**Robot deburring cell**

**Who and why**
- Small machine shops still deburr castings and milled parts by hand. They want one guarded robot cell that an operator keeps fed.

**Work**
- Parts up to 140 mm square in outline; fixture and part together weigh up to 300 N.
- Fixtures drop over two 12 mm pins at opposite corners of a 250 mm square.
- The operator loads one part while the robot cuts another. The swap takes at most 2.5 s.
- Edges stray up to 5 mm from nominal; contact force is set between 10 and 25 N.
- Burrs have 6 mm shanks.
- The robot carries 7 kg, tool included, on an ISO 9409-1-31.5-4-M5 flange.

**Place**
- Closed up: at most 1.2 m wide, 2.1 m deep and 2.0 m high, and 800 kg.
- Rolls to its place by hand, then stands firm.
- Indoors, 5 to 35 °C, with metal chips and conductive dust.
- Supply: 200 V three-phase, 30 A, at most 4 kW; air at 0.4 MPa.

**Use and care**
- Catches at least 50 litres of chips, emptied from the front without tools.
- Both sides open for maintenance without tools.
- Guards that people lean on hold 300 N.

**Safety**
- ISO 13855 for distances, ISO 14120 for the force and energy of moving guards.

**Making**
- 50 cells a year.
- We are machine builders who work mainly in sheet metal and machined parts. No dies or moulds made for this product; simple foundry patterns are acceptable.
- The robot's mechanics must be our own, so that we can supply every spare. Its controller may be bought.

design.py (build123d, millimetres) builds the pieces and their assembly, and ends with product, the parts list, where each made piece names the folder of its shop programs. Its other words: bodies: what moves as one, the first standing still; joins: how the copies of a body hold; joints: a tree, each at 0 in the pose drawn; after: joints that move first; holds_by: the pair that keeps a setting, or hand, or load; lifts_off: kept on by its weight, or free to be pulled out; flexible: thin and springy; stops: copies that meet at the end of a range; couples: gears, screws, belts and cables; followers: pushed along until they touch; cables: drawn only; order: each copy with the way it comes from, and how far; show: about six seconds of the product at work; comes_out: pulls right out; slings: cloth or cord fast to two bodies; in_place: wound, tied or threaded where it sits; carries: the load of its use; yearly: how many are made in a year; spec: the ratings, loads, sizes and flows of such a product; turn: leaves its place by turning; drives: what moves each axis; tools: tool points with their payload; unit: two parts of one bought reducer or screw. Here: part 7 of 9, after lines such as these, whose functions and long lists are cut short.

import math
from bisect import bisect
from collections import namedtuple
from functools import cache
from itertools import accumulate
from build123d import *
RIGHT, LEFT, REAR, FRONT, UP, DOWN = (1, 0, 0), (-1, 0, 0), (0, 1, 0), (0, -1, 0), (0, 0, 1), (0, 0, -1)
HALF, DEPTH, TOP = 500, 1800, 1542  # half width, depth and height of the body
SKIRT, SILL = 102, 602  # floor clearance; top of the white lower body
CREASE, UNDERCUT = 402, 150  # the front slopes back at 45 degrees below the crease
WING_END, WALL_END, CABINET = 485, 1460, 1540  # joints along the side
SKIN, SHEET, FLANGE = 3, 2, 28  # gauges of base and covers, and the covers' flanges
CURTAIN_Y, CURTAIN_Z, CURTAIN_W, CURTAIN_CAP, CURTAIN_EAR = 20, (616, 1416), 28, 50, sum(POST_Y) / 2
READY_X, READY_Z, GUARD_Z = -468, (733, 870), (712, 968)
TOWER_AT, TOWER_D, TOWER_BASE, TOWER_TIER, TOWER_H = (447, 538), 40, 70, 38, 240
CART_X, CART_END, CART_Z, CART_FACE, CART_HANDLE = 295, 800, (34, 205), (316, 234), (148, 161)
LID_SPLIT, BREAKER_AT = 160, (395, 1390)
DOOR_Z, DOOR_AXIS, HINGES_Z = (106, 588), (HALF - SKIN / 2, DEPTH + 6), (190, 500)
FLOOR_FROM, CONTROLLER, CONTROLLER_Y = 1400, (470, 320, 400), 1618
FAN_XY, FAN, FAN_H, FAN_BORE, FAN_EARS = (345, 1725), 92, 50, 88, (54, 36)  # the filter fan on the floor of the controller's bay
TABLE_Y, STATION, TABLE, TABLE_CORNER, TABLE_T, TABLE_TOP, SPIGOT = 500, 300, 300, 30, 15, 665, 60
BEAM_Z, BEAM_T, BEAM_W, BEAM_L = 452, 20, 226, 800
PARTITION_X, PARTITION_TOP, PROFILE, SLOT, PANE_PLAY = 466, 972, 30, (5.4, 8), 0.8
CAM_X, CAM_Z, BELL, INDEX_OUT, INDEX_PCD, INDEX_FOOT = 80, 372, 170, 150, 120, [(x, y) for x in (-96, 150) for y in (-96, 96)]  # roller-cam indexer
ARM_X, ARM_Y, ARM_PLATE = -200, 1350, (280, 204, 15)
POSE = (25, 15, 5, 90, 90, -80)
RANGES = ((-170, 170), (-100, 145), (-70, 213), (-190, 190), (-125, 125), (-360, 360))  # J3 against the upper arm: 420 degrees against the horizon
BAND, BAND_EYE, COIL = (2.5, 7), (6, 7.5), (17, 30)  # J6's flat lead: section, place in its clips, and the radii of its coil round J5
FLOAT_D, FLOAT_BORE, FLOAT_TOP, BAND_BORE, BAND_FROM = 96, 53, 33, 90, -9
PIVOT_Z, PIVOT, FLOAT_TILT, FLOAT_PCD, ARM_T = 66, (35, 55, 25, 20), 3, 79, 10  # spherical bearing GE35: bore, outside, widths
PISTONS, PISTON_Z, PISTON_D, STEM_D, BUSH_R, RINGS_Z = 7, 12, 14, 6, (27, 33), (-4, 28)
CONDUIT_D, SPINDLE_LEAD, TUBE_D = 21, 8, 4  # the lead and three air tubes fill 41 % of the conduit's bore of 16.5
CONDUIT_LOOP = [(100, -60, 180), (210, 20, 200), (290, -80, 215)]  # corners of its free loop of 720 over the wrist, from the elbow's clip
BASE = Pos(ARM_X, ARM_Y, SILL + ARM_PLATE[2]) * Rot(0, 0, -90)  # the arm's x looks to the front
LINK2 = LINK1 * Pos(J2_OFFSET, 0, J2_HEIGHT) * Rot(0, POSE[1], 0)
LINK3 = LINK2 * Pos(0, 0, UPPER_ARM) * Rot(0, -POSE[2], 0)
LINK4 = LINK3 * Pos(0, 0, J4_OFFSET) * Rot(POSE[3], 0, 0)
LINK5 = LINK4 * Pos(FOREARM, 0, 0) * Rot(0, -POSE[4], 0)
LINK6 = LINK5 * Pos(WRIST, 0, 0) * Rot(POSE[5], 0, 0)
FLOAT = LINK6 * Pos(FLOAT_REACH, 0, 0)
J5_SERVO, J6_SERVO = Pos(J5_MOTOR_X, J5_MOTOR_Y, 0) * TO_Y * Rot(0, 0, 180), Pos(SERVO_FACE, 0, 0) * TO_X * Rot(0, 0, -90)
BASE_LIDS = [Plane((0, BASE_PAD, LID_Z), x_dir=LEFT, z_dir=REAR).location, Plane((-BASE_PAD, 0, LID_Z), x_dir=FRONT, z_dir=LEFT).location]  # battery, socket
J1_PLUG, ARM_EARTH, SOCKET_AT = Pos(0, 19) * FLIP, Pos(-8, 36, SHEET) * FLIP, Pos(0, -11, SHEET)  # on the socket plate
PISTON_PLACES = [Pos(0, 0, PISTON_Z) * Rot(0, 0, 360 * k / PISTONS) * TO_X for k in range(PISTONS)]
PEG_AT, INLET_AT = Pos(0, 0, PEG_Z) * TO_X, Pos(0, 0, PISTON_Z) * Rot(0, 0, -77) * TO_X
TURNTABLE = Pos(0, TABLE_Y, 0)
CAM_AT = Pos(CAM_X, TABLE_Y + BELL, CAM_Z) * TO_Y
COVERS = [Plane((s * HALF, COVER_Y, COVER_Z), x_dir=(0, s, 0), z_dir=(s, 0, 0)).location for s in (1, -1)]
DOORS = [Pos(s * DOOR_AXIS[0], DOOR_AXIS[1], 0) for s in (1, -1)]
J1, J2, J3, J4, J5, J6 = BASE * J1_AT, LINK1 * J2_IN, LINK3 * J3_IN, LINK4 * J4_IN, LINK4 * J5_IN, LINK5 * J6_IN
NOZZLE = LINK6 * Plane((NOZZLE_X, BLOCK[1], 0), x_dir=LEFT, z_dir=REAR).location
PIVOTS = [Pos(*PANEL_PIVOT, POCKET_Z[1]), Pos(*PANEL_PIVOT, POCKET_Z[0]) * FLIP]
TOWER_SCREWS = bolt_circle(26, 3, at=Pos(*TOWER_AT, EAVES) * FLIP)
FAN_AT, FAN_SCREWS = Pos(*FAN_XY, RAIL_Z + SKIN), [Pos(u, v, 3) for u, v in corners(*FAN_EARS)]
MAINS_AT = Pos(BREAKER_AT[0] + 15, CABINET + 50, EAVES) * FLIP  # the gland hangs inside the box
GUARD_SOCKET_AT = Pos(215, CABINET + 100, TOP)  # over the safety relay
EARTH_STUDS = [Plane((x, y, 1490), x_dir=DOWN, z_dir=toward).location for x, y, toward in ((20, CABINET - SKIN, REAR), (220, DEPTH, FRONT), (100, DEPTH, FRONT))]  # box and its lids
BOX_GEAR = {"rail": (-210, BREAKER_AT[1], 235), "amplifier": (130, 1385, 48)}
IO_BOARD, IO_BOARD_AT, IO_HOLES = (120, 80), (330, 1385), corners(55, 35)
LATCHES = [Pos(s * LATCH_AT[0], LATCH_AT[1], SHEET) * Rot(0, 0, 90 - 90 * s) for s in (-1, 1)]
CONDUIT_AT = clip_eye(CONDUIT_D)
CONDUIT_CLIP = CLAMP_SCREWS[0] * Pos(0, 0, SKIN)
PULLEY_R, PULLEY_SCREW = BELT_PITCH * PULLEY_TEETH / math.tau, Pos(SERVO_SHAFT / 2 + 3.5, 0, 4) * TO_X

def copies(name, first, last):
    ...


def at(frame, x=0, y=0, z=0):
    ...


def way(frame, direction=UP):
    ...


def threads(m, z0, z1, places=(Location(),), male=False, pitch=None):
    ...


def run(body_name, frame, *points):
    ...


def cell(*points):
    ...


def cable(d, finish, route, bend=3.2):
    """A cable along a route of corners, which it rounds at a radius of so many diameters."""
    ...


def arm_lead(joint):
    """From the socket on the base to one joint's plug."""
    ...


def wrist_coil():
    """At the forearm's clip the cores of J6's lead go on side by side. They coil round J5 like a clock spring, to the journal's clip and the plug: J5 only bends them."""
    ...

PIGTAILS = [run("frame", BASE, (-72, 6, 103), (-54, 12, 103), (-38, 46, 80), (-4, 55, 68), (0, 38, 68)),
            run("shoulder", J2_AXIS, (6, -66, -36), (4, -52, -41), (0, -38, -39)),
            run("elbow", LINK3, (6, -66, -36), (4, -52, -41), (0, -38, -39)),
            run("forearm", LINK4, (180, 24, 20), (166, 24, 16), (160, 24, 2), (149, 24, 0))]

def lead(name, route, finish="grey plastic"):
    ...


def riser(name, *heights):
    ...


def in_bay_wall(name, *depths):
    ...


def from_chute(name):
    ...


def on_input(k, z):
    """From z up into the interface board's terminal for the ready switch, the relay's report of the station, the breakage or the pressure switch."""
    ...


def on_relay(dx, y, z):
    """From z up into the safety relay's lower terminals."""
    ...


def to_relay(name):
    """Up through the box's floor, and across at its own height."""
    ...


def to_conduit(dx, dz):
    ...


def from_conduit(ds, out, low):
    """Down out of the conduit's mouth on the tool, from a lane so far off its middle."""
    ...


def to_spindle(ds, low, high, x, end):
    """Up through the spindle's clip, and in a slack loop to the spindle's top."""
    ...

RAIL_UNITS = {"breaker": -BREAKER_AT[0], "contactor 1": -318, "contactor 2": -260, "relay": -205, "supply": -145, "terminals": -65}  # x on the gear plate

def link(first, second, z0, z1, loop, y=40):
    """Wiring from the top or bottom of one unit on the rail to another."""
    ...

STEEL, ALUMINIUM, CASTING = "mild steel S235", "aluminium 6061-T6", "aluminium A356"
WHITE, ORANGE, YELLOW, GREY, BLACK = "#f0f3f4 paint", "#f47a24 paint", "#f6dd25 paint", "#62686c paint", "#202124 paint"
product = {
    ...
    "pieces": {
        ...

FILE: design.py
        "Lock nut M18": {"bought": "lock nut M18x1", "material": "brass", "finish": "nickel", "grams": 6.4, "threads": threads(18, 0, 5, pitch=1)},
        "Bulkhead": {"folder": "bulkhead", "material": STEEL, "finish": ORANGE},
        "Bulkhead pane": {"folder": "bulkhead_pane", "material": "PC", "finish": "clear"},
        "Bulkhead strip": {"bought": "rubber glazing strip, H section 15 x 9, for the bulkhead's window", "material": "rubber EPDM", "finish": "black rubber", "grams": 240},
        "Right wall": {"folder": "right_wall", "material": STEEL, "finish": ORANGE},
        "Wing block": {"folder": "wing_block", "material": STEEL, "finish": ORANGE},
        "Curtain": {"bought": "safety light curtain 800 long, 14 mm resolution, no dead zone, 24 V, one bar", "material": "aluminium", "finish": "#f7d40a paint", "grams": 620},
        "Curtain window": {"bought": "safety light curtain 800 long, 14 mm resolution, no dead zone, 24 V, one bar", "material": "PC", "finish": "black plastic", "grams": 140},
        "Cap screw M5x30": {"bought": "ISO4762 M5x30", "finish": "blackened steel"},
        "Left rim": {"folder": "left_rim", "material": STEEL, "finish": ORANGE},
        "Left wing": {"folder": "left_wing", "material": STEEL, "finish": ORANGE},
        "Switch guard": {"folder": "switch_guard", "material": STEEL, "finish": ORANGE},
        "Ready switch": {"bought": "wobble-stick start switch 24 V, 1 NO + 1 NC", "material": "aluminium", "finish": "#f47a24 paint", "grams": 420},
        "Ready stick": {"bought": "wobble-stick start switch 24 V, 1 NO + 1 NC", "material": "PA6", "finish": "white plastic", "grams": 6},
        "Cap screw M4x30": {"bought": "ISO4762 M4x30", "finish": "blackened steel"},
        "Cable clip": {"bought": "nylon P-clip 6 mm", "material": "PA6", "finish": "white plastic", "grams": 1},
        "Button screw M4x6": {"bought": "ISO7380 M4x6", "finish": "zinc steel"},
        "Grommet 12": {"bought": "rubber grommet for a hole of 12", "material": "rubber EPDM", "finish": "black rubber", "grams": 1},
        "Right wing": {"folder": "right_wing", "material": STEEL, "finish": ORANGE},
        "Right rim": {"folder": "right_rim", "material": STEEL, "finish": ORANGE},
        "Pocket": {"folder": "pocket", "material": STEEL, "finish": ORANGE},
        "Panel stop": {"folder": "panel_stop", "material": STEEL, "finish": ORANGE},
        "Grommet 16": {"bought": "rubber grommet for a hole of 16", "material": "rubber EPDM", "finish": "black rubber", "grams": 2},
        "Panel box": {"folder": "panel_box", "material": STEEL, "finish": WHITE},
        "Panel post": {"folder": "panel_post", "material": STEEL, "finish": WHITE},
        "Pivot base": {"bought": "friction pivot hinge 12 mm, 3 N m", "material": "stainless steel", "finish": "stainless steel", "grams": 24},
        "Pivot barrel": {"bought": "friction pivot hinge 12 mm, 3 N m", "material": "stainless steel", "finish": "stainless steel", "grams": 9, "threads": threads(12, -10, -21, male=True, pitch=1)},
        "Lock nut M12": {"bought": "lock nut M12x1", "material": "brass", "finish": "nickel", "grams": 4.7, "threads": threads(12, 0, 5, pitch=1)},
        "Panel face": {"folder": "panel_face", "material": STEEL, "finish": WHITE},
        "Screen": {"bought": "touch screen 4.3 inch with a hard-wired key, 24 V 6 W, snap-in", "material": "ABS", "finish": "#2c2e31 plastic", "grams": 300},
        "Screen glass": {"bought": "touch screen 4.3 inch with a hard-wired key, 24 V 6 W, snap-in", "material": "glass", "finish": "#7f8583 plastic", "grams": 15},
        "Stop collar": {"bought": "mushroom emergency stop 22 mm with yellow collar, 38 mm head, turn to release", "material": "PA6", "finish": "yellow plastic", "grams": 18, "threads": threads(22, 0, -14, male=True, pitch=1)},
        "Stop button": {"bought": "mushroom emergency stop 22 mm with yellow collar, 38 mm head, turn to release", "material": "PA6", "finish": "red plastic", "grams": 14},
        "Contact block": {"bought": "contact block 2 NC with its ring nut, 24 V 3 A", "material": "PA6", "finish": "black plastic", "grams": 30, "threads": threads(22, -SHEET, -16, pitch=1)},
        "Button screw M6x30": {"bought": "ISO7380 M6x30", "finish": "zinc steel"},
        "Roof": {"folder": "roof", "material": STEEL, "finish": ORANGE},
        "Tower base": {"bought": "signal tower 40 mm, three LED tiers, 24 V 3 W", "material": "ABS", "finish": "white plastic", "grams": 110, "threads": threads(4, 0, 10, [Pos(p.position.X - TOWER_AT[0], p.position.Y - TOWER_AT[1]) for p in TOWER_SCREWS])},
        "Green tier": {"bought": "signal tower 40 mm, three LED tiers, 24 V 3 W", "material": "PC", "finish": "#2fbf9a plastic", "grams": 35},
        "Amber tier": {"bought": "signal tower 40 mm, three LED tiers, 24 V 3 W", "material": "PC", "finish": "#f0a21c plastic", "grams": 35},
        "Red tier": {"bought": "signal tower 40 mm, three LED tiers, 24 V 3 W", "material": "PC", "finish": "#d8233c plastic", "grams": 35},
        "Tower cap": {"bought": "signal tower 40 mm, three LED tiers, 24 V 3 W", "material": "ABS", "finish": "white plastic", "grams": 40},
        "Lamp": {"bought": "LED machine lamp 400 long, 24 V 8 W", "material": "PC", "finish": "white plastic", "grams": 260},
        "Cart tray": {"folder": "cart_tray", "material": STEEL, "finish": WHITE},
        "Cart front": {"folder": "cart_front", "material": STEEL, "finish": WHITE},
        "Cart castor": {"bought": "fixed castor 30 mm, nylon, 25 kg", "material": "mild steel", "finish": "zinc steel", "grams": 32},
        "Cart wheel": {"bought": "fixed castor 30 mm, nylon, 25 kg", "material": "PA6", "finish": "black plastic", "grams": 11},
        "Cart guide": {"folder": "cart_guide", "material": STEEL, "finish": WHITE},
        "Switch plate": {"folder": "switch_plate", "material": STEEL, "finish": WHITE},
        "Motor cover": {"folder": "motor_cover", "material": STEEL, "finish": WHITE},
        "Panel strip": {"folder": "panel_strip", "material": STEEL, "finish": WHITE},
        "Cover stop": {"folder": "cover_stop", "material": STEEL, "finish": WHITE},
        "Set screw M6x6": {"bought": "ISO4026 M6x6", "finish": "blackened steel"},
        "Dowel 8x20": {"bought": "ISO2338 8x20", "finish": "bright steel"},
        "Dowel 10x24": {"bought": "ISO2338 10x24", "finish": "bright steel"},
        "Station key": {"bought": "coded transponder for the safety switch, in a plug M12 x 16", "material": "stainless steel", "finish": "stainless steel", "grams": 9, "threads": threads(12, 0, 16, male=True)},
        "Turret seal": {"bought": "V-ring seal for a shaft of 150, 7 high", "material": "rubber NBR", "finish": "black rubber", "grams": 18},
        "Forearm seal": {"bought": "V-ring seal for a shaft of 72, 5.5 high", "material": "rubber NBR", "finish": "black rubber", "grams": 7},
        "J4 seal": {"bought": "strain wave reducer, sealed flat hollow unit 17, bore 16, 80 to 1, 22 N m, crossed roller bearing for 124 N m of tilt", "material": "rubber NBR", "finish": "black rubber", "grams": 2},
        "J5 seal": {"bought": "strain wave reducer, sealed flat unit 17 with input shaft, 80 to 1, 22 N m", "material": "rubber NBR", "finish": "black rubber", "grams": 2},
        "J6 seal": {"bought": "strain wave reducer, sealed unit 14 with ISO 9409-1-31.5-4-M5 flange, 50 to 1, 9.4 N m", "material": "rubber NBR", "finish": "black rubber", "grams": 1},
        "Plain pulley": {"bought": "timing pulley HTD 3M without flanges, 24 teeth, 6 mm belt, bore 8 with flat and set screw hole", "material": "aluminium", "finish": "aluminium", "grams": 7, "threads": threads(3, -4, 3, [PULLEY_SCREW])},
        "Arm plug": {"bought": "keyed angle plug with coupling nut M32x1.5, 46 poles, 250 V 10 A", "material": "aluminium", "finish": "nickel", "grams": 190, "threads": threads(32, 6, 16, pitch=1.5)},
        "Lead plug": {"bought": "keyed plug and socket with latch, 12 poles, 250 V 12 A, 9 A with all poles loaded, on an adhesive base", "material": "PA6", "finish": "white plastic", "grams": 4},
        "Motor plug": {"bought": "keyed motor plug 10 mm with latch, 12 poles, 250 V 3 A", "material": "PBT", "finish": "black plastic", "grams": 2},
        "Reset key": {"bought": "touch screen 4.3 inch with a hard-wired key, 24 V 6 W, snap-in", "material": "ABS", "finish": "#2f9e6a plastic", "grams": 1},
        "Right baffle": {"folder": "right_baffle", "material": STEEL, "finish": WHITE},
        "Left baffle": {"folder": "left_baffle", "material": STEEL, "finish": WHITE},
        "Bay wall": {"folder": "bay_wall", "material": STEEL, "finish": WHITE},
        "Left bay seal": {"bought": "split sealing grommet IP54 for a hole of 60, six cables and hoses of 4 to 10", "material": "rubber EPDM", "finish": "black rubber", "grams": 16},
        "Right bay seal": {"bought": "split sealing grommet IP54 for a hole of 60, five cables and hoses of 4 and 6", "material": "rubber EPDM", "finish": "black rubber", "grams": 16},
        "Left shelf seal": {"bought": "split sealing grommet IP54 for a hole of 60, five cables of 4 and 6", "material": "rubber EPDM", "finish": "black rubber", "grams": 16},
        "Middle shelf seal": {"bought": "split sealing grommet IP54 for a hole of 60, nine cables of 4 to 12", "material": "rubber EPDM", "finish": "black rubber", "grams": 16},
        "Right shelf seal": {"bought": "split sealing grommet IP54 for a hole of 60, nine cables of 4 and 6", "material": "rubber EPDM", "finish": "black rubber", "grams": 16},
        "Box seal": {"bought": "sealing grommet IP54 for a hole of 30 in sheet of 3, four cables of 4", "material": "rubber EPDM", "finish": "black rubber", "grams": 7},
        "Lid strip": {"folder": "lid_strip", "material": STEEL, "finish": WHITE},
        "Lid stop": {"bought": "STANDOFF M5x6", "finish": "bright steel"},
        "Breaker gasket": {"bought": "self-adhesive soft foam strip 10 x 6, 1.2 m", "material": "foam EPDM", "finish": "black rubber", "grams": 8},
        "Control gasket": {"bought": "self-adhesive soft foam strip 10 x 6, 1.9 m", "material": "foam EPDM", "finish": "black rubber", "grams": 13},
        "Breaker shaft": {"bought": "square door shaft 8 x 198 for the main breaker", "material": "mild steel", "finish": "zinc steel", "grams": 100},
        "Service block": {"folder": "service_block", "material": ALUMINIUM, "finish": "aluminium"},
        "Cap screw M4x35": {"bought": "ISO4762 M4x35", "finish": "blackened steel"},
        "Safety valve": {"bought": "monitored two-channel air exhaust valve 3/2, G1/8, 24 V 2 W, 1 MPa", "material": "aluminium", "finish": "#c9cbcc paint", "grams": 280},
        "Label plate": {"bought": "blank name plate 42 x 20 with two holes", "material": "aluminium", "finish": "aluminium", "grams": 3},
        "Clinch nut M3": {"bought": "CLINCH M3", "finish": "bright steel"},
        "Shelf bar": {"folder": "shelf_bar", "material": STEEL, "finish": WHITE},
        "Motor lid": {"folder": "motor_lid", "material": STEEL, "finish": WHITE},
        "Hood cover": {"folder": "hood_cover", "material": STEEL, "finish": WHITE},
        "Wall strip": {"folder": "wall_strip", "material": STEEL, "finish": WHITE},
        "Top strip": {"folder": "top_strip", "material": STEEL, "finish": WHITE},
        "Roof clip": {"bought": "nylon P-clip 4 mm", "material": "PA6", "finish": "white plastic", "grams": 1},
        "Wrist plug": {"bought": "keyed angle motor plug 10 mm with long grip and latch, 12 poles, 250 V 3 A", "material": "PBT", "finish": "black plastic", "grams": 6},
        "Lead clip": {"bought": "nylon clip for a flat lead 7 x 2.5, one hole M3", "material": "PA6", "finish": "white plastic", "grams": 0.5},
        "Tool bracket": {"folder": "tool_bracket", "material": STEEL, "finish": BLACK},
        "Spindle clip": {"bought": "cushioned steel clip 12, one hole M5", "material": "mild steel", "finish": "blackened steel", "grams": 7},
    },
    "bodies": {
        "frame": ["Rail-1"],
        "turntable": ["Turret seal-1", "Station key-1", "Station key-2", "Dowel 10x24-1", "Dowel 10x24-2", "Dowel 6x14-7", "Dowel 6x14-8", *copies("Button screw M4x10", 24, 43),
            *copies("Button screw M5x10", 9, 16), "Indexer turret-1", *copies("Button screw M4x10", 3, 10), "Beam-1", "Table post-1", "Table post-2",
            "Table seat-1", "Table seat-2", "Spigot-1", "Spigot-2", "Bottom rail-1", *copies("Dowel 6x20", 1, 4), "Stile-1", "Stile-2",
            *copies("Countersunk screw M8x45", 1, 4), "Partition pane-1", "Top rail-1", *copies("Band", 1, 4), "Button screw M8x30-1", "Button screw M8x30-2",
            *copies("Cap screw M8x35", 1, 6), "Hood-1", "Hood-2", "Shield-1", "Shield-2", "Gland-1", "Gland-2", "Lock nut M20-1", "Lock nut M20-2", "Table-1", "Table-2",
            *copies("Cap screw M8x20", 1, 8), *copies("Locating pin", 1, 4), "Hood cover-1", "Hood cover-2", *copies("Clinch nut M4", 56, 61), *copies("Button screw M4x8", 59, 64)],
        "table rotor": ["Indexer cam-1", "Coupling-1", "Table rotor-1"],
        "shoulder": ["Lead plug-2",
            "Large flexspline-1", "Dowel 6x14-1", "Dowel 6x14-2", "Large can-2", "Bearing 6806 outer-2", "Large stator-2", "Large windings-2", "Large brake-2",
            *copies("Spacer", 4, 6), "Encoder board-2", *copies("Cap screw M3x40", 22, 24), *copies("Cap screw M4x20", 13, 24), "Shoulder-1", "Lip seal-1",
            *copies("Cap screw M5x16", 1, 8), "Large liner-1", "Shoulder cap-1", "J2 reducer-1", "Cup-1", *copies("Cap screw M3x12", 1, 6), "Bearing 6810 inner-2"],
        "J1 rotor": ["Large wave generator-1", "Large shaft-1", *copies("Cap screw M3x40", 1, 6), "Large rotor-1", "Bearing 6806 inner-1", "Large brake disc-1",
            "Magnet ring-1"],
        "upper arm": ["Dowel 6x20-5", "Dowel 6x20-6", "Large flexspline-2", *copies("Dowel 6x14", 3, 6), "Lip seal-2", "Lip seal-3", *copies("Cap screw M5x16", 9, 24),
            "Large liner-2", "Large liner-3", "J2 flexspline-1", "Upper arm-1", "Bearing 6810 outer-2", "Bearing 6810 outer-3", "Support cheek-1",
            *copies("Cap screw M6x20", 1, 4), "Arm cover-1", "Arm cover-2", *copies("Cap screw M4x16", 1, 12)],
        "J2 rotor": ["Large shaft-2", *copies("Cap screw M3x40", 7, 12), "Large rotor-2", "Bearing 6806 inner-2", "Large brake disc-2", "Magnet ring-2",
            "J2 wave generator-1"],
        "elbow": ["Lead plug-3", "Forearm seal-1",
            "Cap screw M5x12-3", "Large reducer-2", "Large can-3", "Bearing 6806 outer-3", "Large stator-3", "Large windings-3", "Large brake-3",
            *copies("Spacer", 7, 9), "Encoder board-3", *copies("Cap screw M3x40", 25, 27), *copies("Cap screw M4x20", 25, 36), "Cup-2", *copies("Cap screw M3x12", 19, 32),
            "Elbow-1", "J4 flexspline-1", "Bearing 6810 inner-3", "Small liner-1", "Elbow cap-1", "Conduit bracket-1", "Cap screw M5x10-1", "Conduit clip-1"],
        "forearm": ["Lead plug-4", "Motor plug-1", "Lead clip-1", "Button screw M3x6-17", "J4 seal-1", "J5 seal-1",
            *copies("Cap screw M3x12", 7, 18), "Forearm-1", "J4 reducer-1", "Small can-1", "Bearing 6704 outer-1", "Small stator-1", "Small windings-1",
            "Small brake-1", "Small encoder-1", *copies("Cap screw M3x30", 1, 3), *copies("Cap screw M3x16", 1, 8), "J5 reducer-1", *copies("Cap screw M3x10", 1, 8),
            "Servo-2", "Servo encoder-2", "Bearing 6810 outer-1", "Belt-1", "Wrist cover-1", "Wrist cover-2"],
        "J4 rotor": ["J4 wave generator-1", "Small shaft-1", "Small rotor-1", "Bearing 6704 inner-1", "Small brake disc-1", "Small encoder hub-1"],
        "wrist": ["Wrist plug-1", "Lead clip-2", "Button screw M3x6-18", "J6 seal-1",
            *copies("Cap screw M3x30", 4, 9), *copies("Cap screw M3x16", 9, 12), "Wrist-1", "J5 flexspline-1", *copies("Cap screw M3x8", 1, 12), "Servo-1",
            "Servo encoder-1", "Servo plate-1", "J6 reducer-1", "Bearing 6810 inner-1", "Journal-1"],
        "J5 input": ["J5 wave generator-1", "Plain pulley-1", "Set screw M3x4-2"],
        "J6 rotor": ["Servo shaft-1", "J6 wave generator-1"],
        "flange": ["Dowel 6x14-9", "Dowel 6x14-10", "Set screw M6x6-1", "Set screw M6x6-2",
            "Cap screw M4x20-37", "Cap screw M4x20-38", *copies("Cap screw M5x16", 25, 28), "J6 flexspline-1", "Tool block-1", "Dowel 5x10-1", "Blow nozzle-1",
            "Float body-1", *copies("Bush", 1, 7), "Band ring-1", "Band ring-2", "Float band-1", "Air fitting-1", "Float arm-1", "Float cap-1", "Pivot race-1",
            "Dowel 3x30-1", *copies("Cap screw M3x25", 1, 7), "Boot-1", *copies("Cap screw M5x20", 1, 4),
            "Tool bracket-1", *copies("Cap screw M5x12", 4, 5), *copies("Clinch nut M5", 25, 27), *copies("Conduit clip", 2, 3), "Spindle clip-1", *copies("Button screw M5x8", 68, 70)],
        "J5 rotor": ["Servo shaft-2", "Pulley-1", "Set screw M3x4-1"],
        "J3 rotor": ["Large wave generator-2", "Large shaft-3", *copies("Cap screw M3x40", 13, 18), "Large rotor-3", "Bearing 6806 inner-3", "Large brake disc-3",
            "Magnet ring-3"],
        "piston 1": ["Piston-1", "Piston ring-1"],
        "piston 2": ["Piston-2", "Piston ring-2"],
        "piston 3": ["Piston-3", "Piston ring-3"],
        "piston 4": ["Piston-4", "Piston ring-4"],
        "piston 5": ["Piston-5", "Piston ring-5"],
        "piston 6": ["Piston-6", "Piston ring-6"],
        "piston 7": ["Piston-7", "Piston ring-7"],
        "float": ["Pivot ball-1", "Carrier-1", "Spindle-1", "Set screw M5x5-1", "Set screw M5x5-2", "Circlip-1"],
        "spindle": ["Spindle shaft-1", "Cutter-1"],
        "right door": ["Door-1", "Right hinge barrel-1", "Right hinge barrel-2", "Handle-1", "Vent-1"],
        "left door": ["Door-2", "Handle-2", "Vent-2", "Left hinge barrel-1", "Left hinge barrel-2"],
        "left cover": ["Cover stop-1", "Cover stop-2",
            "Handle-3", "Handle-4", "Stud M4x10-3", "Stud M4x10-4", "Nut M4-3", "Nut M4-4", "Cover-1", "Cleat-1", "Cover pane-1", "Cover strip-1",
            "Interlock key-1", "Latch body-1", "Latch body-2", "Lock nut M18-1", "Lock nut M18-2"],
        "latch 3": ["Button screw M4x10-11", "Latch knob-1", "Latch tongue-1"],
        "latch 4": ["Button screw M4x10-12", "Latch knob-2", "Latch tongue-2"],
        "right cover": ["Cover stop-3", "Cover stop-4",
            "Handle-5", "Handle-6", "Stud M4x10-7", "Stud M4x10-8", "Nut M4-7", "Nut M4-8", "Cover-2", "Cleat-2", "Cover pane-2", "Cover strip-2",
            "Interlock key-2", "Latch body-3", "Latch body-4", "Lock nut M18-3", "Lock nut M18-4"],
        "latch 1": ["Button screw M4x10-13", "Latch knob-3", "Latch tongue-3"],
        "latch 2": ["Button screw M4x10-14", "Latch knob-4", "Latch tongue-4"],
        "panel": ["Reset key-1",
            *copies("Button screw M4x10", 15, 18), "Grommet 16-2", "Panel box-1", *copies("Panel post", 1, 4), "Pivot barrel-1", "Pivot barrel-2", "Lock nut M12-1",
            "Lock nut M12-2", "Panel face-1", "Screen-1", "Screen glass-1", "Stop collar-1", "Stop button-1", "Contact block-1"],
        "cart": ["Interlock key-3", "Stud M4x10-13", "Stud M4x10-14", "Nut M4-13", "Nut M4-14",
            *copies("Clinch nut M4", 42, 49), *copies("Button screw M4x8", 41, 48), "Handle-7", "Handle-8", "Cart tray-1", "Cart front-1",
            *copies("Cart castor", 1, 4), *copies("Cart wheel", 1, 4)],
    },
    "joins": [
        ["Cross tube-1", "Rail-1", "weld"], ["Rail-2", "Cross tube-1", "weld"], ["Foot plate-1", "Rail-2", "weld"], ["Foot plate-2", "Rail-2", "weld"],
        ["Foot plate-3", "Rail-1", "weld"], ["Foot plate-4", "Rail-1", "weld"], *[[name, "Cabinet floor-1", "press"] for name in copies("Clinch nut M6", 1, 4) + copies("Clinch nut M4", 62, 65)],
        ["Cabinet floor-1", "Rail-1", "weld"], ["Cabinet floor-1", "Rail-2", "weld"], ["Post-1", "Rail-1", "weld"], ["Post-2", "Rail-1", "weld"],
        ["Post-3", "Rail-2", "weld"], ["Post-4", "Rail-2", "weld"], ["Deck tube-1", "Post-1", "weld"], ["Deck tube-1", "Post-3", "weld"],
        ["Deck tube-2", "Post-2", "weld"], ["Deck tube-2", "Post-4", "weld"], ["Spar post-1", "Rail-1", "weld"], ["Spar post-2", "Rail-1", "weld"],
        ["Spar post-3", "Rail-2", "weld"], ["Spar post-4", "Rail-2", "weld"], ["Cross spar-1", "Spar post-1", "weld"], ["Cross spar-1", "Spar post-3", "weld"],
        ["Cross spar-2", "Spar post-2", "weld"], ["Cross spar-2", "Spar post-4", "weld"], ["Spine spar-1", "Cross spar-1", "weld"],
        ["Spine spar-1", "Cross spar-2", "weld"], ["Spine spar-2", "Cross spar-1", "weld"], ["Spine spar-2", "Cross spar-2", "weld"],
        ["Indexer pad-1", "Spine spar-1", "weld"], ["Indexer pad-1", "Spine spar-2", "weld"], ["Deck-1", "Deck tube-1", "weld"], ["Deck-1", "Deck tube-2", "weld"],
        ["Right skin-1", "Rail-2", "weld"], ["Right skin-1", "Deck-1", "weld"], *[[name, "Left skin-1", "press"] for name in copies("Clinch nut M5", 1, 5)],
        ["Left skin-1", "Rail-1", "weld"], ["Left skin-1", "Deck-1", "weld"], ["Right chute-1", "Right skin-1", "weld"], ["Left chute-1", "Left skin-1", "weld"],
        ["Front chute-1", "Right chute-1", "weld"], ["Front chute-1", "Left chute-1", "weld"], ["Rear chute-1", "Right chute-1", "weld"],
        ["Rear chute-1", "Left chute-1", "weld"], ["Rear chute-1", "Right skin-1", "weld"], ["Rear chute-1", "Left skin-1", "weld"],
        ["Clinch nut M4-1", "Apron-1", "press"], ["Clinch nut M4-2", "Apron-1", "press"], ["Apron-1", "Right skin-1", "weld"], ["Apron-1", "Left skin-1", "weld"],
        ["Apron-1", "Front chute-1", "weld"], ["Left post-1", "Left skin-1", "weld"], ["Left post-1", "Apron-1", "weld"], ["Right post-1", "Right skin-1", "weld"],
        ["Right post-1", "Apron-1", "weld"], ["Ledge-1", "Left skin-1", "weld"], ["Ledge-2", "Right skin-1", "weld"],
        ["Recess-1", "Rear wall-1", "weld"], *[[name, "Cabinet wall-1", "press"] for name in copies("Clinch nut M4", 3, 6)],
        ["Stud M5x10-1", "Cabinet wall-1", "press"], ["Cabinet wall-1", "Right skin-1", "weld"], ["Cabinet wall-1", "Left skin-1", "weld"],
        ["Cabinet wall-1", "Deck-1", "weld"], ["Lower shelf-1", "Right skin-1", "weld"], ["Lower shelf-1", "Left skin-1", "weld"],
        *[[name, "Air panel-1", "press"] for name in copies("Clinch nut M4", 7, 30)], *[[name, "Bay wall-1", "press"] for name in copies("Clinch nut M4", 31, 32)], ["Panel strip-1", "Left skin-1", "weld"], ["Panel strip-2", "Right skin-1", "weld"],
        ["Clinch nut M4-50", "Air panel-1", "press"], ["Clinch nut M4-51", "Air panel-1", "press"], *[[name, "Upper shelf-1", "press"] for name in copies("Lid stop", 1, 5)],
        ["Upper shelf-1", "Right skin-1", "weld"], ["Upper shelf-1", "Left skin-1", "weld"],
        *[[name, "Cabinet top-1", "press"] for name in copies("Lid stop", 6, 10)], ["Cabinet top-1", "Right skin-1", "weld"],
        ["Cabinet top-1", "Left skin-1", "weld"], ["Cabinet top-1", "Top strip-1", "weld"], ["Right hinge pin-1", "Right skin-1", "weld"],
        ["Right hinge pin-2", "Right skin-1", "weld"], ["Left hinge pin-1", "Left skin-1", "weld"], ["Left hinge pin-2", "Left skin-1", "weld"],
        ["Coupling-1", "Indexer cam-1", "clamp"], ["Coupling-1", "Table rotor-1", "clamp"], ["Table post-1", "Beam-1", "weld"], ["Table post-2", "Beam-1", "weld"],
        ["Table seat-1", "Table post-1", "weld"], ["Spigot-1", "Table seat-1", "press"], ["Table seat-2", "Table post-2", "weld"], ["Spigot-2", "Table seat-2", "press"],
        *[[name, "Bottom rail-1", "press"] for name in copies("Dowel 6x20", 1, 4)], ["Shield-1", "Hood-1", "weld"], ["Shield-2", "Hood-2", "weld"],
        ["Locating pin-1", "Table-1", "press"], ["Locating pin-2", "Table-1", "press"], ["Locating pin-3", "Table-2", "press"], ["Locating pin-4", "Table-2", "press"],
        ["Dowel 6x14-1", "Large flexspline-1", "press"], ["Dowel 6x14-2", "Large flexspline-1", "press"], ["Large rotor-1", "Large shaft-1", "glue"],
        ["Bearing 6806 outer-1", "Large can-1", "press"], ["Bearing 6806 inner-1", "Large shaft-1", "press"], ["Large stator-1", "Large can-1", "glue"],
        ["Large brake disc-1", "Large shaft-1", "glue"], ["Magnet ring-1", "Large shaft-1", "glue"], ["Lip seal-1", "Shoulder-1", "press"],
        ["Large liner-1", "Shoulder-1", "snap"], ["Shoulder cap-1", "Shoulder-1", "glue"], ["Dowel 6x14-3", "J2 flexspline-1", "press"],
        ["Dowel 6x14-4", "J2 flexspline-1", "press"], ["Large rotor-2", "Large shaft-2", "glue"], ["Bearing 6806 outer-2", "Large can-2", "press"],
        ["Bearing 6806 inner-2", "Large shaft-2", "press"], ["Large stator-2", "Large can-2", "glue"], ["Large brake disc-2", "Large shaft-2", "glue"],
        ["Magnet ring-2", "Large shaft-2", "glue"], ["Lip seal-2", "Upper arm-1", "press"], ["Lip seal-3", "Upper arm-1", "press"],
        ["Dowel 6x20-5", "Upper arm-1", "press"], ["Dowel 6x20-6", "Upper arm-1", "press"], ["Large liner-2", "Upper arm-1", "snap"],
        ["Small shaft-1", "J4 wave generator-1", "glue"], ["Small rotor-1", "Small shaft-1", "glue"], ["Bearing 6704 outer-1", "Small can-1", "press"],
        ["Bearing 6704 inner-1", "Small shaft-1", "press"], ["Small stator-1", "Small can-1", "glue"], ["Small brake disc-1", "Small shaft-1", "glue"],
        ["Small encoder hub-1", "Small shaft-1", "glue"], ["J6 wave generator-1", "Servo shaft-1", "glue"], ["Bearing 6810 outer-1", "Forearm-1", "glue"],
        ["Journal-1", "Bearing 6810 inner-1", "press"], ["Small liner-1", "Elbow-1", "snap"], ["Elbow cap-1", "Elbow-1", "glue"],
        ["Dowel 6x14-5", "Large flexspline-2", "press"], ["Dowel 6x14-6", "Large flexspline-2", "press"], ["Large rotor-3", "Large shaft-3", "glue"],
        ["Bearing 6806 outer-3", "Large can-3", "press"], ["Bearing 6806 inner-3", "Large shaft-3", "press"], ["Large stator-3", "Large can-3", "glue"],
        ["Large brake disc-3", "Large shaft-3", "glue"], ["Magnet ring-3", "Large shaft-3", "glue"], ["Large liner-3", "Upper arm-1", "snap"],
        ["Bearing 6810 outer-2", "Support cheek-1", "glue"], ["Bearing 6810 inner-2", "Cup-1", "press"], ["Bearing 6810 outer-3", "Support cheek-1", "glue"],
        ["Bearing 6810 inner-3", "Cup-2", "press"], ["Dowel 5x10-1", "Tool block-1", "press"], *[[name, "Float body-1", "press"] for name in copies("Bush", 1, 7)],
        ["Pivot race-1", "Float cap-1", "glue"], ["Carrier-1", "Pivot ball-1", "press"], ["Circlip-1", "Carrier-1", "snap"], ["Dowel 3x30-1", "Float cap-1", "press"],
        ["Boot-1", "Float body-1", "snap"], ["Cutter-1", "Spindle shaft-1", "clamp"], ["Terminals-1", "DIN rail-1", "clamp"], ["Power supply-1", "DIN rail-1", "clamp"],
        ["Safety relay-1", "DIN rail-1", "clamp"], ["Contactor-1", "DIN rail-1", "clamp"], ["Contactor-2", "DIN rail-1", "clamp"], ["Breaker-1", "DIN rail-1", "clamp"],
        ["Stud M5x10-2", "Breaker lid-1", "press"], ["Stud M5x10-3", "Control lid-1", "press"], ["Door magnet-1", "Lower shelf-1", "glue"],
        ["Door magnet-2", "Lower shelf-1", "glue"], ["Right hinge barrel-1", "Door-1", "weld"], ["Right hinge barrel-2", "Door-1", "weld"], ["Handle-1", "Door-1", "snap"],
        ["Vent-1", "Door-1", "snap"], ["Left hinge barrel-1", "Door-2", "weld"], ["Left hinge barrel-2", "Door-2", "weld"], ["Handle-2", "Door-2", "snap"],
        ["Vent-2", "Door-2", "snap"], *[[name, "Left wall-1", "press"] for name in copies("Clinch nut M5", 6, 10)], ["Stud M4x10-1", "Left wall-1", "press"],
        ["Stud M4x10-2", "Left wall-1", "press"], ["Cleat-1", "Cover-1", "weld"], ["Handle-3", "Cover-1", "snap"], ["Handle-4", "Cover-1", "snap"],
        ["Stud M4x10-3", "Cover-1", "press"], ["Stud M4x10-4", "Cover-1", "press"], *[[name, "Bulkhead-1", "press"] for name in copies("Clinch nut M5", 11, 19)],
        *[[name, "Right wall-1", "press"] for name in copies("Clinch nut M5", 20, 24)], ["Stud M4x10-5", "Right wall-1", "press"],
        ["Stud M4x10-6", "Right wall-1", "press"], ["Cleat-2", "Cover-2", "weld"], ["Handle-5", "Cover-2", "snap"], ["Handle-6", "Cover-2", "snap"],
        ["Stud M4x10-7", "Cover-2", "press"], ["Stud M4x10-8", "Cover-2", "press"], *[[name, "Left rim-1", "press"] for name in copies("Clinch nut M4", 33, 37)],
        ["Left wing-1", "Left rim-1", "weld"], ["Wing block-1", "Left wing-1", "weld"], ["Wing block-2", "Left wing-1", "weld"], ["Wing block-3", "Right wing-1", "weld"],
        ["Wing block-4", "Right wing-1", "weld"], ["Right rim-1", "Right wing-1", "weld"], *[[name, "Pocket-1", "press"] for name in copies("Clinch nut M4", 38, 41)],
        ["Panel stop-1", "Pocket-1", "weld"], ["Pocket-1", "Right wing-1", "weld"], *[[name, "Panel box-1", "weld"] for name in copies("Panel post", 1, 4)],
        ["Screen-1", "Panel face-1", "snap"], ["Stud M4x10-9", "Roof-1", "press"], ["Stud M4x10-10", "Roof-1", "press"],
        *[[name, "Cart tray-1", "press"] for name in copies("Clinch nut M4", 42, 49)], ["Cart front-1", "Cart tray-1", "weld"], ["Handle-7", "Cart front-1", "snap"],
        ["Handle-8", "Cart front-1", "snap"], *[[guide, spar, "weld"] for guide in copies("Cart guide", 1, 2) for spar in copies("Cross spar", 1, 2)],
        ["Switch plate-1", "Cross spar-2", "weld"], *[[name, "Switch plate-1", "press"] for name in copies("Stud M4x10", 11, 12)],
        *[[name, "Cart tray-1", "press"] for name in copies("Stud M4x10", 13, 14)], ["Turret seal-1", "Indexer turret-1", "press"], ["Forearm seal-1", "Elbow-1", "press"],
        ["Dowel 6x14-7", "Table seat-1", "press"], ["Dowel 6x14-8", "Table seat-2", "press"], *[[name, "Tool block-1", "press"] for name in copies("Dowel 6x14", 9, 10)],
        *[[name, "Indexer turret-1", "press"] for name in copies("Dowel 10x24", 1, 2)], *[[name, "Indexer pad-1", "press"] for name in copies("Dowel 8x20", 1, 2)],
        *[[name, "Deck-1", "press"] for name in copies("Dowel 8x20", 3, 4)], *[[name, "Arm plate-1", "press"] for name in copies("Dowel 8x20", 5, 6)],
        ["Dowel 8x20-7", "Arm base-1", "press"], ["Stud M5x10-4", "Socket plate-1", "press"], ["Motor plug-1", "Servo-2", "snap"], ["Wrist plug-1", "Servo-1", "snap"],
        ["Lead plug-1", "Socket plate-1", "glue"], ["Lead plug-2", "Cup-1", "glue"], ["Lead plug-3", "Cup-2", "glue"], ["Lead plug-4", "Forearm-1", "glue"],
        *[[name, "Left wall-1", "glue"] for name in copies("Door magnet", 3, 4)], *[[name, "Right wall-1", "glue"] for name in copies("Door magnet", 5, 6)],
        *[[name, "Cover-1", "weld"] for name in copies("Cover stop", 1, 2)], *[[name, "Cover-2", "weld"] for name in copies("Cover stop", 3, 4)],
        *[[f"{hand} baffle-1", f"{hand} {name}-1", "weld"] for hand in ("Right", "Left") for name in ("chute", "skin")],
        *[["Bay wall-1", name, "weld"] for name in ("Post-2", "Post-4", "Cabinet floor-1", "Deck tube-2")],
        *[[strip, name, "weld"] for strip in copies("Lid strip", 1, 3) for name in ("Upper shelf-1", "Cabinet top-1")],
        ["Lid strip-1", "Left skin-1", "weld"], ["Lid strip-3", "Right skin-1", "weld"], ["Upper shelf-1", "Cabinet wall-1", "weld"], ["Cabinet top-1", "Cabinet wall-1", "weld"],
        ["Breaker gasket-1", "Breaker lid-1", "glue"], ["Control gasket-1", "Control lid-1", "glue"], ["Breaker shaft-1", "Breaker-1", "clamp"],
        ["Wall strip-1", "Left skin-1", "weld"], ["Wall strip-2", "Right skin-1", "weld"], *[[strip, name, "weld"] for strip in copies("Wall strip", 1, 2) for name in ("Deck-1", "Top strip-1")],
        *[[name, "Air panel-1", "press"] for name in copies("Clinch nut M3", 1, 12)], *[[name, "Motor cover-1", "press"] for name in copies("Clinch nut M4", 52, 55)],
        *[[name, "Hood-1", "press"] for name in copies("Clinch nut M4", 56, 58)], *[[name, "Hood-2", "press"] for name in copies("Clinch nut M4", 59, 61)],
        *[[name, "Roof-1", "press"] for name in copies("Stud M4x10", 15, 18)], *[[name, "Tool bracket-1", "press"] for name in copies("Clinch nut M5", 25, 27)],
    ],
    # Screws in the arm, the tool and the turntable are set with thread locker, and the arm's covers with liquid gasket. Glue is retaining compound, and sealant at the two caps.
    # The belt goes round the motor's pulley and slides onto the plain one with the motor slack in its slots; the motor is then drawn back and its screws locked.
    # The arm's leads are drawn through each joint as it is put together, and their contacts latched into the plugs before the covers go on.
    "joints": [
        {"name": "turntable", "type": "hinge", "on": "frame", "moves": "turntable", "at": at(TURNTABLE, z=BEAM_Z), "axis": UP, "range": [0, 180]},
        {"name": "table rotor", "type": "hinge", "on": "frame", "moves": "table rotor", "at": at(CAM_AT), "axis": REAR},
        {"name": "J1", "type": "hinge", "on": "frame", "moves": "shoulder", "at": at(J1), "axis": UP, "range": [limit - POSE[0] for limit in RANGES[0]]},
        {"name": "J2", "type": "hinge", "on": "shoulder", "moves": "upper arm", "at": at(LINK2), "axis": way(LINK2, REAR), "range": [limit - POSE[1] for limit in RANGES[1]]},
        {"name": "J3", "type": "hinge", "on": "upper arm", "moves": "elbow", "at": at(LINK3), "axis": way(LINK3, FRONT), "range": [limit - POSE[2] for limit in RANGES[2]]},
        {"name": "J4", "type": "hinge", "on": "elbow", "moves": "forearm", "at": at(LINK4), "axis": way(LINK4, RIGHT), "range": [limit - POSE[3] for limit in RANGES[3]]},
        {"name": "J5", "type": "hinge", "on": "forearm", "moves": "wrist", "at": at(LINK5), "axis": way(LINK5, FRONT), "range": [limit - POSE[4] for limit in RANGES[4]]},
        {"name": "J6", "type": "hinge", "on": "wrist", "moves": "flange", "at": at(LINK6), "axis": way(LINK6, RIGHT), "range": [limit - POSE[5] for limit in RANGES[5]]},
        {"name": "J1 rotor", "type": "hinge", "on": "frame", "moves": "J1 rotor", "at": at(J1), "axis": way(J1)},
        {"name": "J2 rotor", "type": "hinge", "on": "shoulder", "moves": "J2 rotor", "at": at(J2), "axis": way(J2)},
        {"name": "J3 rotor", "type": "hinge", "on": "elbow", "moves": "J3 rotor", "at": at(J3), "axis": way(J3)},
        {"name": "J4 rotor", "type": "hinge", "on": "forearm", "moves": "J4 rotor", "at": at(J4), "axis": way(J4)},
        {"name": "J5 input", "type": "hinge", "on": "forearm", "moves": "J5 input", "at": at(J5), "axis": way(J5)},
        {"name": "J5 rotor", "type": "hinge", "on": "forearm", "moves": "J5 rotor", "at": at(LINK4 * J5_SERVO), "axis": way(LINK4 * J5_SERVO)},
        {"name": "J6 rotor", "type": "hinge", "on": "wrist", "moves": "J6 rotor", "at": at(J6), "axis": way(J6)},
        {"name": "float", "type": "ball", "on": "flange", "moves": "float", "at": at(FLOAT, z=PIVOT_Z), "axis": way(FLOAT), "holds_by": "load",
         "range": {"tilt": [-FLOAT_TILT, FLOAT_TILT], "lean": [-FLOAT_TILT, FLOAT_TILT], "turn": [-1, 1]}},
        *[{"name": f"piston {k + 1}", "type": "slide", "on": "flange", "moves": f"piston {k + 1}", "at": at(FLOAT * p, z=BUSH_R[1]), "axis": way(FLOAT * p), "range": [0, 3], "holds_by": "load"}
          for k, p in enumerate(PISTON_PLACES)],
        {"name": "spindle", "type": "hinge", "on": "float", "moves": "spindle", "at": at(FLOAT), "axis": way(FLOAT)},
        {"name": "cart", "type": "slide", "on": "frame", "moves": "cart", "at": [0, UNDERCUT, CART_Z[0]], "axis": FRONT, "range": [0, CART_END - UNDERCUT], "comes_out": True, "lifts_off": True},
        {"name": "panel", "type": "hinge", "on": "frame", "moves": "panel", "at": at(PIVOTS[1]), "axis": DOWN, "range": [0, 100], "holds_by": ["Pivot base-1", "Pivot barrel-1"]},
        {"name": "right door", "type": "hinge", "on": "frame", "moves": "right door", "at": at(DOORS[0], z=HINGES_Z[0]), "axis": DOWN, "range": [0, 270], "lifts_off": True},
        {"name": "left door", "type": "hinge", "on": "frame", "moves": "left door", "at": at(DOORS[1], z=HINGES_Z[0]), "axis": UP, "range": [0, 270], "lifts_off": True},
        {"name": "right cover", "type": "slide", "on": "frame", "moves": "right cover", "at": at(COVERS[0]), "axis": [1, 0, 1], "range": [0, 560], "comes_out": True, "lifts_off": True,
         "after": {"latch 1": 90, "latch 2": 90}},
        {"name": "latch 1", "type": "hinge", "on": "right cover", "moves": "latch 1", "at": at(COVERS[0] * LATCHES[0]), "axis": way(COVERS[0]), "holds_by": ["Latch body-1", "Latch knob-1"]},
        {"name": "latch 2", "type": "hinge", "on": "right cover", "moves": "latch 2", "at": at(COVERS[0] * LATCHES[1]), "axis": way(COVERS[0], DOWN), "holds_by": ["Latch body-2", "Latch knob-2"]},
        {"name": "left cover", "type": "slide", "on": "frame", "moves": "left cover", "at": at(COVERS[1]), "axis": [-1, 0, 1], "range": [0, 560], "comes_out": True, "lifts_off": True,
         "after": {"latch 3": 90, "latch 4": 90}},
        {"name": "latch 3", "type": "hinge", "on": "left cover", "moves": "latch 3", "at": at(COVERS[1] * LATCHES[0]), "axis": way(COVERS[1]), "holds_by": ["Latch body-3", "Latch knob-3"]},
        {"name": "latch 4", "type": "hinge", "on": "left cover", "moves": "latch 4", "at": at(COVERS[1] * LATCHES[1]), "axis": way(COVERS[1], DOWN), "holds_by": ["Latch body-4", "Latch knob-4"]},
    ],
    "couples": [
        {"follows": "table rotor", "drive": "turntable", "ratio": 80, "between": ["Indexer cam-1", "Indexer turret-1"], "unit": True},
        {"follows": "J1 rotor", "drive": "J1", "ratio": -50, "between": ["Large wave generator-1", "Large flexspline-1"], "unit": True},
        {"follows": "J2 rotor", "drive": "J2", "ratio": -80, "between": ["J2 wave generator-1", "J2 flexspline-1"], "unit": True},
        {"follows": "J3 rotor", "drive": "J3", "ratio": -50, "between": ["Large wave generator-2", "Large flexspline-2"], "unit": True},
        {"follows": "J4 rotor", "drive": "J4", "ratio": -80, "between": ["J4 wave generator-1", "J4 flexspline-1"], "unit": True},
        {"follows": "J5 input", "drive": "J5", "ratio": -80, "between": ["J5 wave generator-1", "J5 flexspline-1"], "unit": True},
        {"follows": "J6 rotor", "drive": "J6", "ratio": -50, "between": ["J6 wave generator-1", "J6 flexspline-1"], "unit": True},
        {"follows": "J5 rotor", "drive": "J5 input", "between": ["Pulley-1", "Plain pulley-1"], "belt": "Belt-1"},
    ],
    # Air in the ring chamber pushes each piston in until it meets the carrier or its bush: 0.1 to 0.4 MPa give 8 to 33 N at the cutter.
    # The rings' friction is 2 N of this, and the boot adds 0.2 N for each mm.
    "followers": [{"joint": f"piston {k}", "between": [f"Piston-{k}", "Carrier-1"], "toward": -1} for k in range(1, PISTONS + 1)],
    "stops": [
        {"joint": "cart", "at": 0, "between": ["Cart front-1", "Apron-1"]},
        {"joint": "panel", "at": 0, "between": ["Panel box-1", "Panel stop-1"]},
    ],
    "slings": [["Boot-1", "flange", "float"]],  # a rubber bellows that folds between housing and carrier

    # The arm's ratings are the reducers' limits, or the motor's where that is less: 2.4 N m x 50 x 0.7 = 84, x 80 x 0.7 = 134; 0.32 N m x 80 x 0.7 = 17.9.
    # J2 at full speed turns its motor at 5070 rpm, where the winding gives 163 V. The arm has the ranges of the bare robot, and J1 a hard stop a degree past each end.
    # In the cell the controller's safe zone monitor keeps it inside the walls and, while the conduit is fitted, J4 and J6 within 100 degrees of their zero, in teach too; J5 is free.
    # Within these limits the conduit needs 670 of its loop's 720, round the arm and with bends of three diameters; a straight wrist takes 570 as drawn.
    # The table, its drive and two fixtures have 22 kg m2. They sweep 14 behind the beams, nearer than ISO 13855 asks, so wherever a hand can reach them they move with harmless energy:
    #   speed is safely limited to 30 deg/s, or 3.0 J, and torque to 30 N m over friction, ramps too, or 64 N at a stile (ISO 14120 allows 4 J and 75 N). Such an index takes 6.4 s.
    #   Braking is never limited: 0.02 s after a beam is broken the amplifier stops the table with 1000 N m, in 0.012 s more and 0.8 degrees in all; torque off and the motor's brake follow at 0.1 s.
    # Full speed, 105 deg/s with ramps of 0.29 s at 141 N m for an index of 2 s, is released only while a floor scanner or mat of the site, on the guard socket, reports nobody within 1500 of the sweep.
    #   It answers in 0.08 s and the table is braked in 0.06 s, for which ISO 13855 asks 1600 x 0.14 + 1200 = 1424. With the socket empty, a fault, or someone in that field, the table runs slow.
    "drives": [
        {"joint": "turntable", "by": ["Table motor-1", "Table rotor-1"], "rated": 460, "peak": 1000, "speed": 105, "brake": True},
        {"joint": "J1", "by": ["Large stator-1", "Large rotor-1"], "rated": 72, "peak": 127, "speed": 450, "brake": True},
        {"joint": "J2", "by": ["Large stator-2", "Large rotor-2"], "rated": 113, "peak": 178, "speed": 380, "brake": True},
        {"joint": "J3", "by": ["Large stator-3", "Large rotor-3"], "rated": 72, "peak": 127, "speed": 520, "brake": True},
        {"joint": "J4", "by": ["Small stator-1", "Small rotor-1"], "rated": 22, "peak": 43, "speed": 550, "brake": True},
        {"joint": "J5", "by": ["Servo-2", "Servo shaft-2"], "rated": 17.9, "peak": 43, "speed": 545, "brake": True},
        {"joint": "J6", "by": ["Servo-1", "Servo shaft-1"], "rated": 9.4, "peak": 23, "speed": 1000, "brake": True},
        {"joint": "spindle", "by": ["Spindle-1", "Spindle shaft-1"], "rated": 0.056, "peak": 0.09, "speed": 360000},
    ],
    "tools": [{"on": "J6 flexspline-1", "at": at(LINK6), "payload_kg": 7}],  # the float tool counts toward it
    "carries": [{"on": ["Table-1"], "newtons": 300}, {"on": ["Table-2"], "newtons": 300}],  # a fixture with its part, estimated
    "spec": {"size": [2 * HALF, DEPTH, None], "grams": 700000, "volts": 200, "watts": 4000,
             "flows": [{"of": "air", "bar": 4, "in": at(FLOAT * INLET_AT, z=FLOAT_D / 2 + 9), "out": at(FLOAT * PISTON_PLACES[2], z=BUSH_R[1] + 9), "bore": 2}],
             # Someone leans on a wing or on the partition.
             "loads": [{"on": "Left wing-1", "newtons": 300, "way": LEFT, "at": [SHEET - HALF, 100, 1300]}, {"on": "Top rail-1", "newtons": 300, "way": REAR, "at": [0, TABLE_Y - PROFILE / 2, PARTITION_TOP - PROFILE / 2]}]},
    # Rails: 200 V three-phase, 30 A, from the main breaker to the fused terminals (6 mm2). From there 10 A to the robot controller (2.5 mm2) and 4 A to the power supply (1 mm2),
    #   which both stay on through every stop, and 16 A through both contactors in series to the table amplifier (11 A) and the spindle controller (2 A), all in 2.5 mm2.
    #   24 V, 10 A, from the power supply, in 1.5 mm2: to the amplifier's logic, to the interface board, whose own 1 A fuse covers lamp, tower, valves and its switches, and to three fuse terminals.
    #   These give 4 A to the safety relay with its contactors, valves, screen, curtain and switches (0.34 mm2), 2 A to the guard socket, and 1 A to the bay's fan, which runs while the breaker is on.
    #   The controller gives the arm's brakes 24 V and its encoders 5 V. Without mains the battery's 3.6 V keeps all six encoders counting turns.
    #   The mains' earth core goes to the earth bar, and from there to the controller, the drives, a stud each on the box and its two lids, and by the robot cable to a stud in the arm's base.
    # J1 to J6: one lead each from the arm's socket to the drive's plug, of twelve ETFE cores in a sleeve: three phases and earth (0.75 mm2 to J3, 0.2 beyond), brake, 5 V, battery and data.
    #   J1 to J3 draw 4.5 A, and 6.8 A at their peak torque; their plugs bear 9 A with all poles loaded.
    #   The socket's 46 poles: 18 phases, 12 for the brakes, 12 for data, 5 V and its return, earth and screen. The robot cable ties it to the controller's amplifiers.
    # Table motor, brake and encoder: one lead to the amplifier. Spindle: through the conduit to the spindle controller. The robot controller commands both.
    # The safety relay has two channels each from the stop button, both cover switches, the cart's switch, the curtain, both station switches, the controller's mode key and the guard socket.
    #   Its undelayed pairs start the braking: the controller's stop input and its guard input, the amplifier's safe stop, and the spindle controller's stop input (0.4 s).
    #   A delayed pair opens both contactors after 0.5 s. The controller takes the arm's power away itself, once the arm stands or after 0.5 s.
    #   Three more follow after 0.7 s, when spindle, arm and table all stand: the dump valve, and a safety valve for each fixture. The interface board holds its valves meanwhile, so both parts stay clamped.
    #   One pair releases the amplifier's full speed and torque, and is shut only while both channels of the guard socket are on.
    #   Stop button: every pair opens, in every mode. A cover or the cart: every pair but the controller's stop input.
    #   Curtain broken while a station switch proves the partition shut: the standing table loses its torque and the loading fixture alone its air, at once; the arm cuts on, and its part stays clamped.
    #   Curtain broken with neither station switch made: as by a cover, so both fixtures keep their air until the table stands.
    #   Mode key on teach: the controller passes over its guard input alone, and moves the arm at 250 mm/s at most while the pendant's enabling switch is held.
    #   The relay then lets the air on for the float; table, spindle and both fixtures stay off.
    #   The key on the screen's bezel is wired to the relay's reset input, and starts nothing. The ready switch only asks for the next index.
    # Ready, breakage and pressure switches, and the relay's report of the station: inputs of the interface board. Tower and the five valves: its outputs. The lamp is on its 24 V.
    # Air, 0.4 MPa, comes in at the service unit's dump valve. The five valves switch float, blow, spindle purge and the two fixtures; each fixture's air passes its safety valve last.
    "cables": [
        *[cable(6 if joint < 4 else 5, "black rubber", arm_lead(joint)) for joint in range(1, 7)],
        *[cable(5, "black rubber", route) for route in PIGTAILS],
        cable(BAND[0], "black rubber", wrist_coil()),
        cable(3, "#9acd32 plastic", run("frame", BASE * BASE_LIDS[1] * ARM_EARTH, (19, 0, 5), (29, 0, 7), (29, 10, 24), (24, 42, 24), (17, 45, 16))),  # the arm's earth
        cable(2.5, "black plastic", run("frame", BASE, (-25, 66, 60), (-36, 62, 60), (-54, 28, 64), (-54, 10, 73), (-68, 10, 73))),  # battery
        cable(16, "black rubber", cell((ARM_X, WALL_END + 42, 650), (ARM_X, WALL_END + 42, 517))),  # robot cable
        cable(CONDUIT_D, "#3a3c40 plastic", to_conduit(0, 0)[1:] + cell((40, 1380, 720), (20, 1380, 1150))  # conduit with the spindle's lead and the tool's air
              + run("elbow", LINK3 * CONDUIT_CLIP, (-130, 130, CONDUIT_AT[1]), (-50, *CONDUIT_AT), (80, *CONDUIT_AT), *CONDUIT_LOOP)
              + from_conduit(0, 0, 270)[::-1]),
        cable(SPINDLE_LEAD, "black rubber", from_conduit(-3, 0, -8) + to_spindle(TUBE_D / 2, -8, 225, 0, 134)),  # the spindle's lead
        cable(TUBE_D, "black plastic", from_conduit(3, 0, -15) + to_spindle(-SPINDLE_LEAD / 2, -15, 233, 8, 122)),  # purge air
        cable(TUBE_D, "black plastic", from_conduit(2, -4.5, PISTON_Z) + run("flange", FLOAT * INLET_AT, (0, 0, 84), (0, 0, 56))),  # float air
        cable(TUBE_D, "black plastic", from_conduit(2, 4.5, -24) + run("flange", LINK6, (36, -44, -24), (36, -44, 105)) + run("flange", NOZZLE, (12, 105, 6), (12, 36, 6))),  # blow air
        cable(SPINDLE_LEAD, "black rubber", cell((-375, FLOOR_FROM + 92, 270), (-375, FLOOR_FROM + 150, 270), (-405, CABINET + 88, 330), (-405, CABINET + 88, 650), (-405, CABINET + 112, 700), (40, CABINET + 112, 717)) + to_conduit(0, -3)[1:]),  # its other end
        cable(14, "black rubber", run("frame", MAINS_AT, (0, 0, -9), (0, 0, 85))),  # mains
        *[cable(4, "#9acd32 plastic", run("frame", stud, (19, 0, 6), (44, 0, 6), (44, 0, 30)) + cell((x, CABINET + 110, 1470), (x, CABINET + 24, 1470), (x, CABINET + 24, 1418)))
          for stud, x in zip(EARTH_STUDS[1:], (84, 90))],  # earth wires of the lids
        cable(4, "#9acd32 plastic", run("frame", EARTH_STUDS[0], (19, 0, 6), (40, 0, 6)) + cell((40, CABINET + 24, 1440), (40, CABINET + 24, 1418))),
        cable(13, "black rubber", link("breaker", "terminals", -65, -28, -140, 25)),
        cable(10, "black rubber", link("terminals", RAIL_UNITS["contactor 1"] + 22, 28, 42, 112, 25)),
        cable(10, "black rubber", link(RAIL_UNITS["contactor 1"] - 20, RAIL_UNITS["contactor 2"] + 20, -42, -42, -110, 50)),
        cable(10, "black rubber", link("contactor 2", BOX_GEAR["amplifier"][0], 42, 85, 136, 60)),
        cable(7, "black rubber", link(RAIL_UNITS["supply"] - 20, "terminals", -62, -28, -110, 20)),
        cable(3, "blue plastic", link("supply", BOX_GEAR["amplifier"][0], 62, 85, 108, 76)),  # the amplifier's logic
        cable(4, "grey plastic", on_relay(-11, 32, 1310)[::-1] + cell((-40, CABINET + 32, 1284)) + on_input(1, 1284)),  # which station is in place
        cable(3, "blue plastic", link("supply", RAIL_UNITS["terminals"] - 28, 62, 28, 84, 12)),  # 24 V to its fuses
        cable(4, "blue plastic", link("relay", RAIL_UNITS["terminals"] - 28, 50, 28, 85, 30)),  # fused 24 V for the relay, and for the guard socket
        lead("fan", cell((100, CABINET + 10, BREAKER_AT[1] - 28), (100, CABINET + 10, 1246), (410, CABINET + 10, 1246), (410, CABINET + 48, 1246)) + riser("fan", 1246, 545)
             + run("frame", FAN_AT, (0, -135, 390), (0, -135, 33), (0, -FAN / 2, 33))),
        cable(3, "blue plastic", link("contactor 2", "relay", 42, 50, 75, 55)),
        cable(3, "blue plastic", link("contactor 1", "relay", 42, 50, 92, 48)),
        cable(3, "blue plastic", link("relay", BOX_GEAR["amplifier"][0], 50, 85, 122, 72)),  # safe stop, and the release of full speed
        cable(6, "grey plastic", run("frame", GUARD_SOCKET_AT, (0, 0, -9), (0, 0, BREAKER_AT[1] + 25 - TOP))),  # guard socket to relay: two channels and 24 V
        cable(3, "blue plastic", link("supply", IO_BOARD_AT[0] - 30, 62, 36, 130, 18)),
        lead("supply", cell((65, CABINET + 20, 1362), (65, CABINET + 20, 1318)) + riser("supply", 1275, 517), "black rubber"),  # to the controller
        lead("spindle supply", cell((268, CABINET + 55, 1348), (268, CABINET + 89, 1290)) + riser("spindle supply", 1290, 530) + cell((-310, CABINET + 89, 530), (-310, CABINET + 89, 240), (-310, FLOOR_FROM + 92, 240)), "black rubber"),
        lead("bus", cell((-292, CABINET + 17, 1347), (-292, CABINET + 17, 1290), (-292, CABINET + 51, 1262)) + riser("bus", 1262, 517)),  # RS-485 to the controller
        *[lead(name, riser(name, 517) + to_relay(name)) for name in ("stop", "guard", "mode")],  # between relay and controller; the screen's data go with the mode key's pair
        lead("spindle brake", cell((-330, FLOOR_FROM + 92, 230), (-330, CABINET + 110, 230), (-330, CABINET + 110, 545), (14, CABINET + 110, 545)) + riser("spindle brake", 575) + to_relay("spindle brake")),
        lead("amplifier", cell((-110, CABINET + 46, 1300), (-110, CABINET + 46, 1250), (-10, CABINET + 42, 1250)) + riser("amplifier", 1250, 517)),  # its commands
        cable(4, "grey plastic", cell((-290, FLOOR_FROM + 92, 250), (-290, CABINET + 140, 250), (-290, CABINET + 140, 540), (-200, CABINET + 140, 540), (-200, CABINET + 140, 517))),  # the spindle controller's commands
        lead("table", cell((-130, CABINET + 70, 1300), (-130, CABINET + 70, 1262)) + riser("table", 1262, 540) + cell((-345, CABINET + 70, 540)) + in_bay_wall("table", 1500, 1330)
             + cell((-40, 1090, CAM_Z), (CAM_X - 92, TABLE_Y + BELL + 150, CAM_Z)), "orange rubber"),  # table motor
        lead("ready", cell((READY_X, -30, READY_Z[0]), (READY_X, -30, 712), (READY_X + 5.5, -4.5, 694), (READY_X + 5.5, -4.5, 664), (READY_X, -30, SILL + 10), (READY_X, 12, SILL + 10),
                           (-464, 40, SILL + 4), (-464, 44, 572), (-464, 70, 572), (-490, 120, 572), (-490, 1080, 572)) + from_chute("ready") + riser("ready", 1270) + on_input(0, 1270)),
        *[lead(name, cell((s * 452, CURTAIN_EAR, CURTAIN_Z[0]), (s * 452, CURTAIN_EAR + 4, 580), (s * 483, 110, 580), (s * 483, 1080, 580)) + from_chute(name) + to_relay(name))
          for s, name in ((-1, "left curtain"), (1, "right curtain"))],
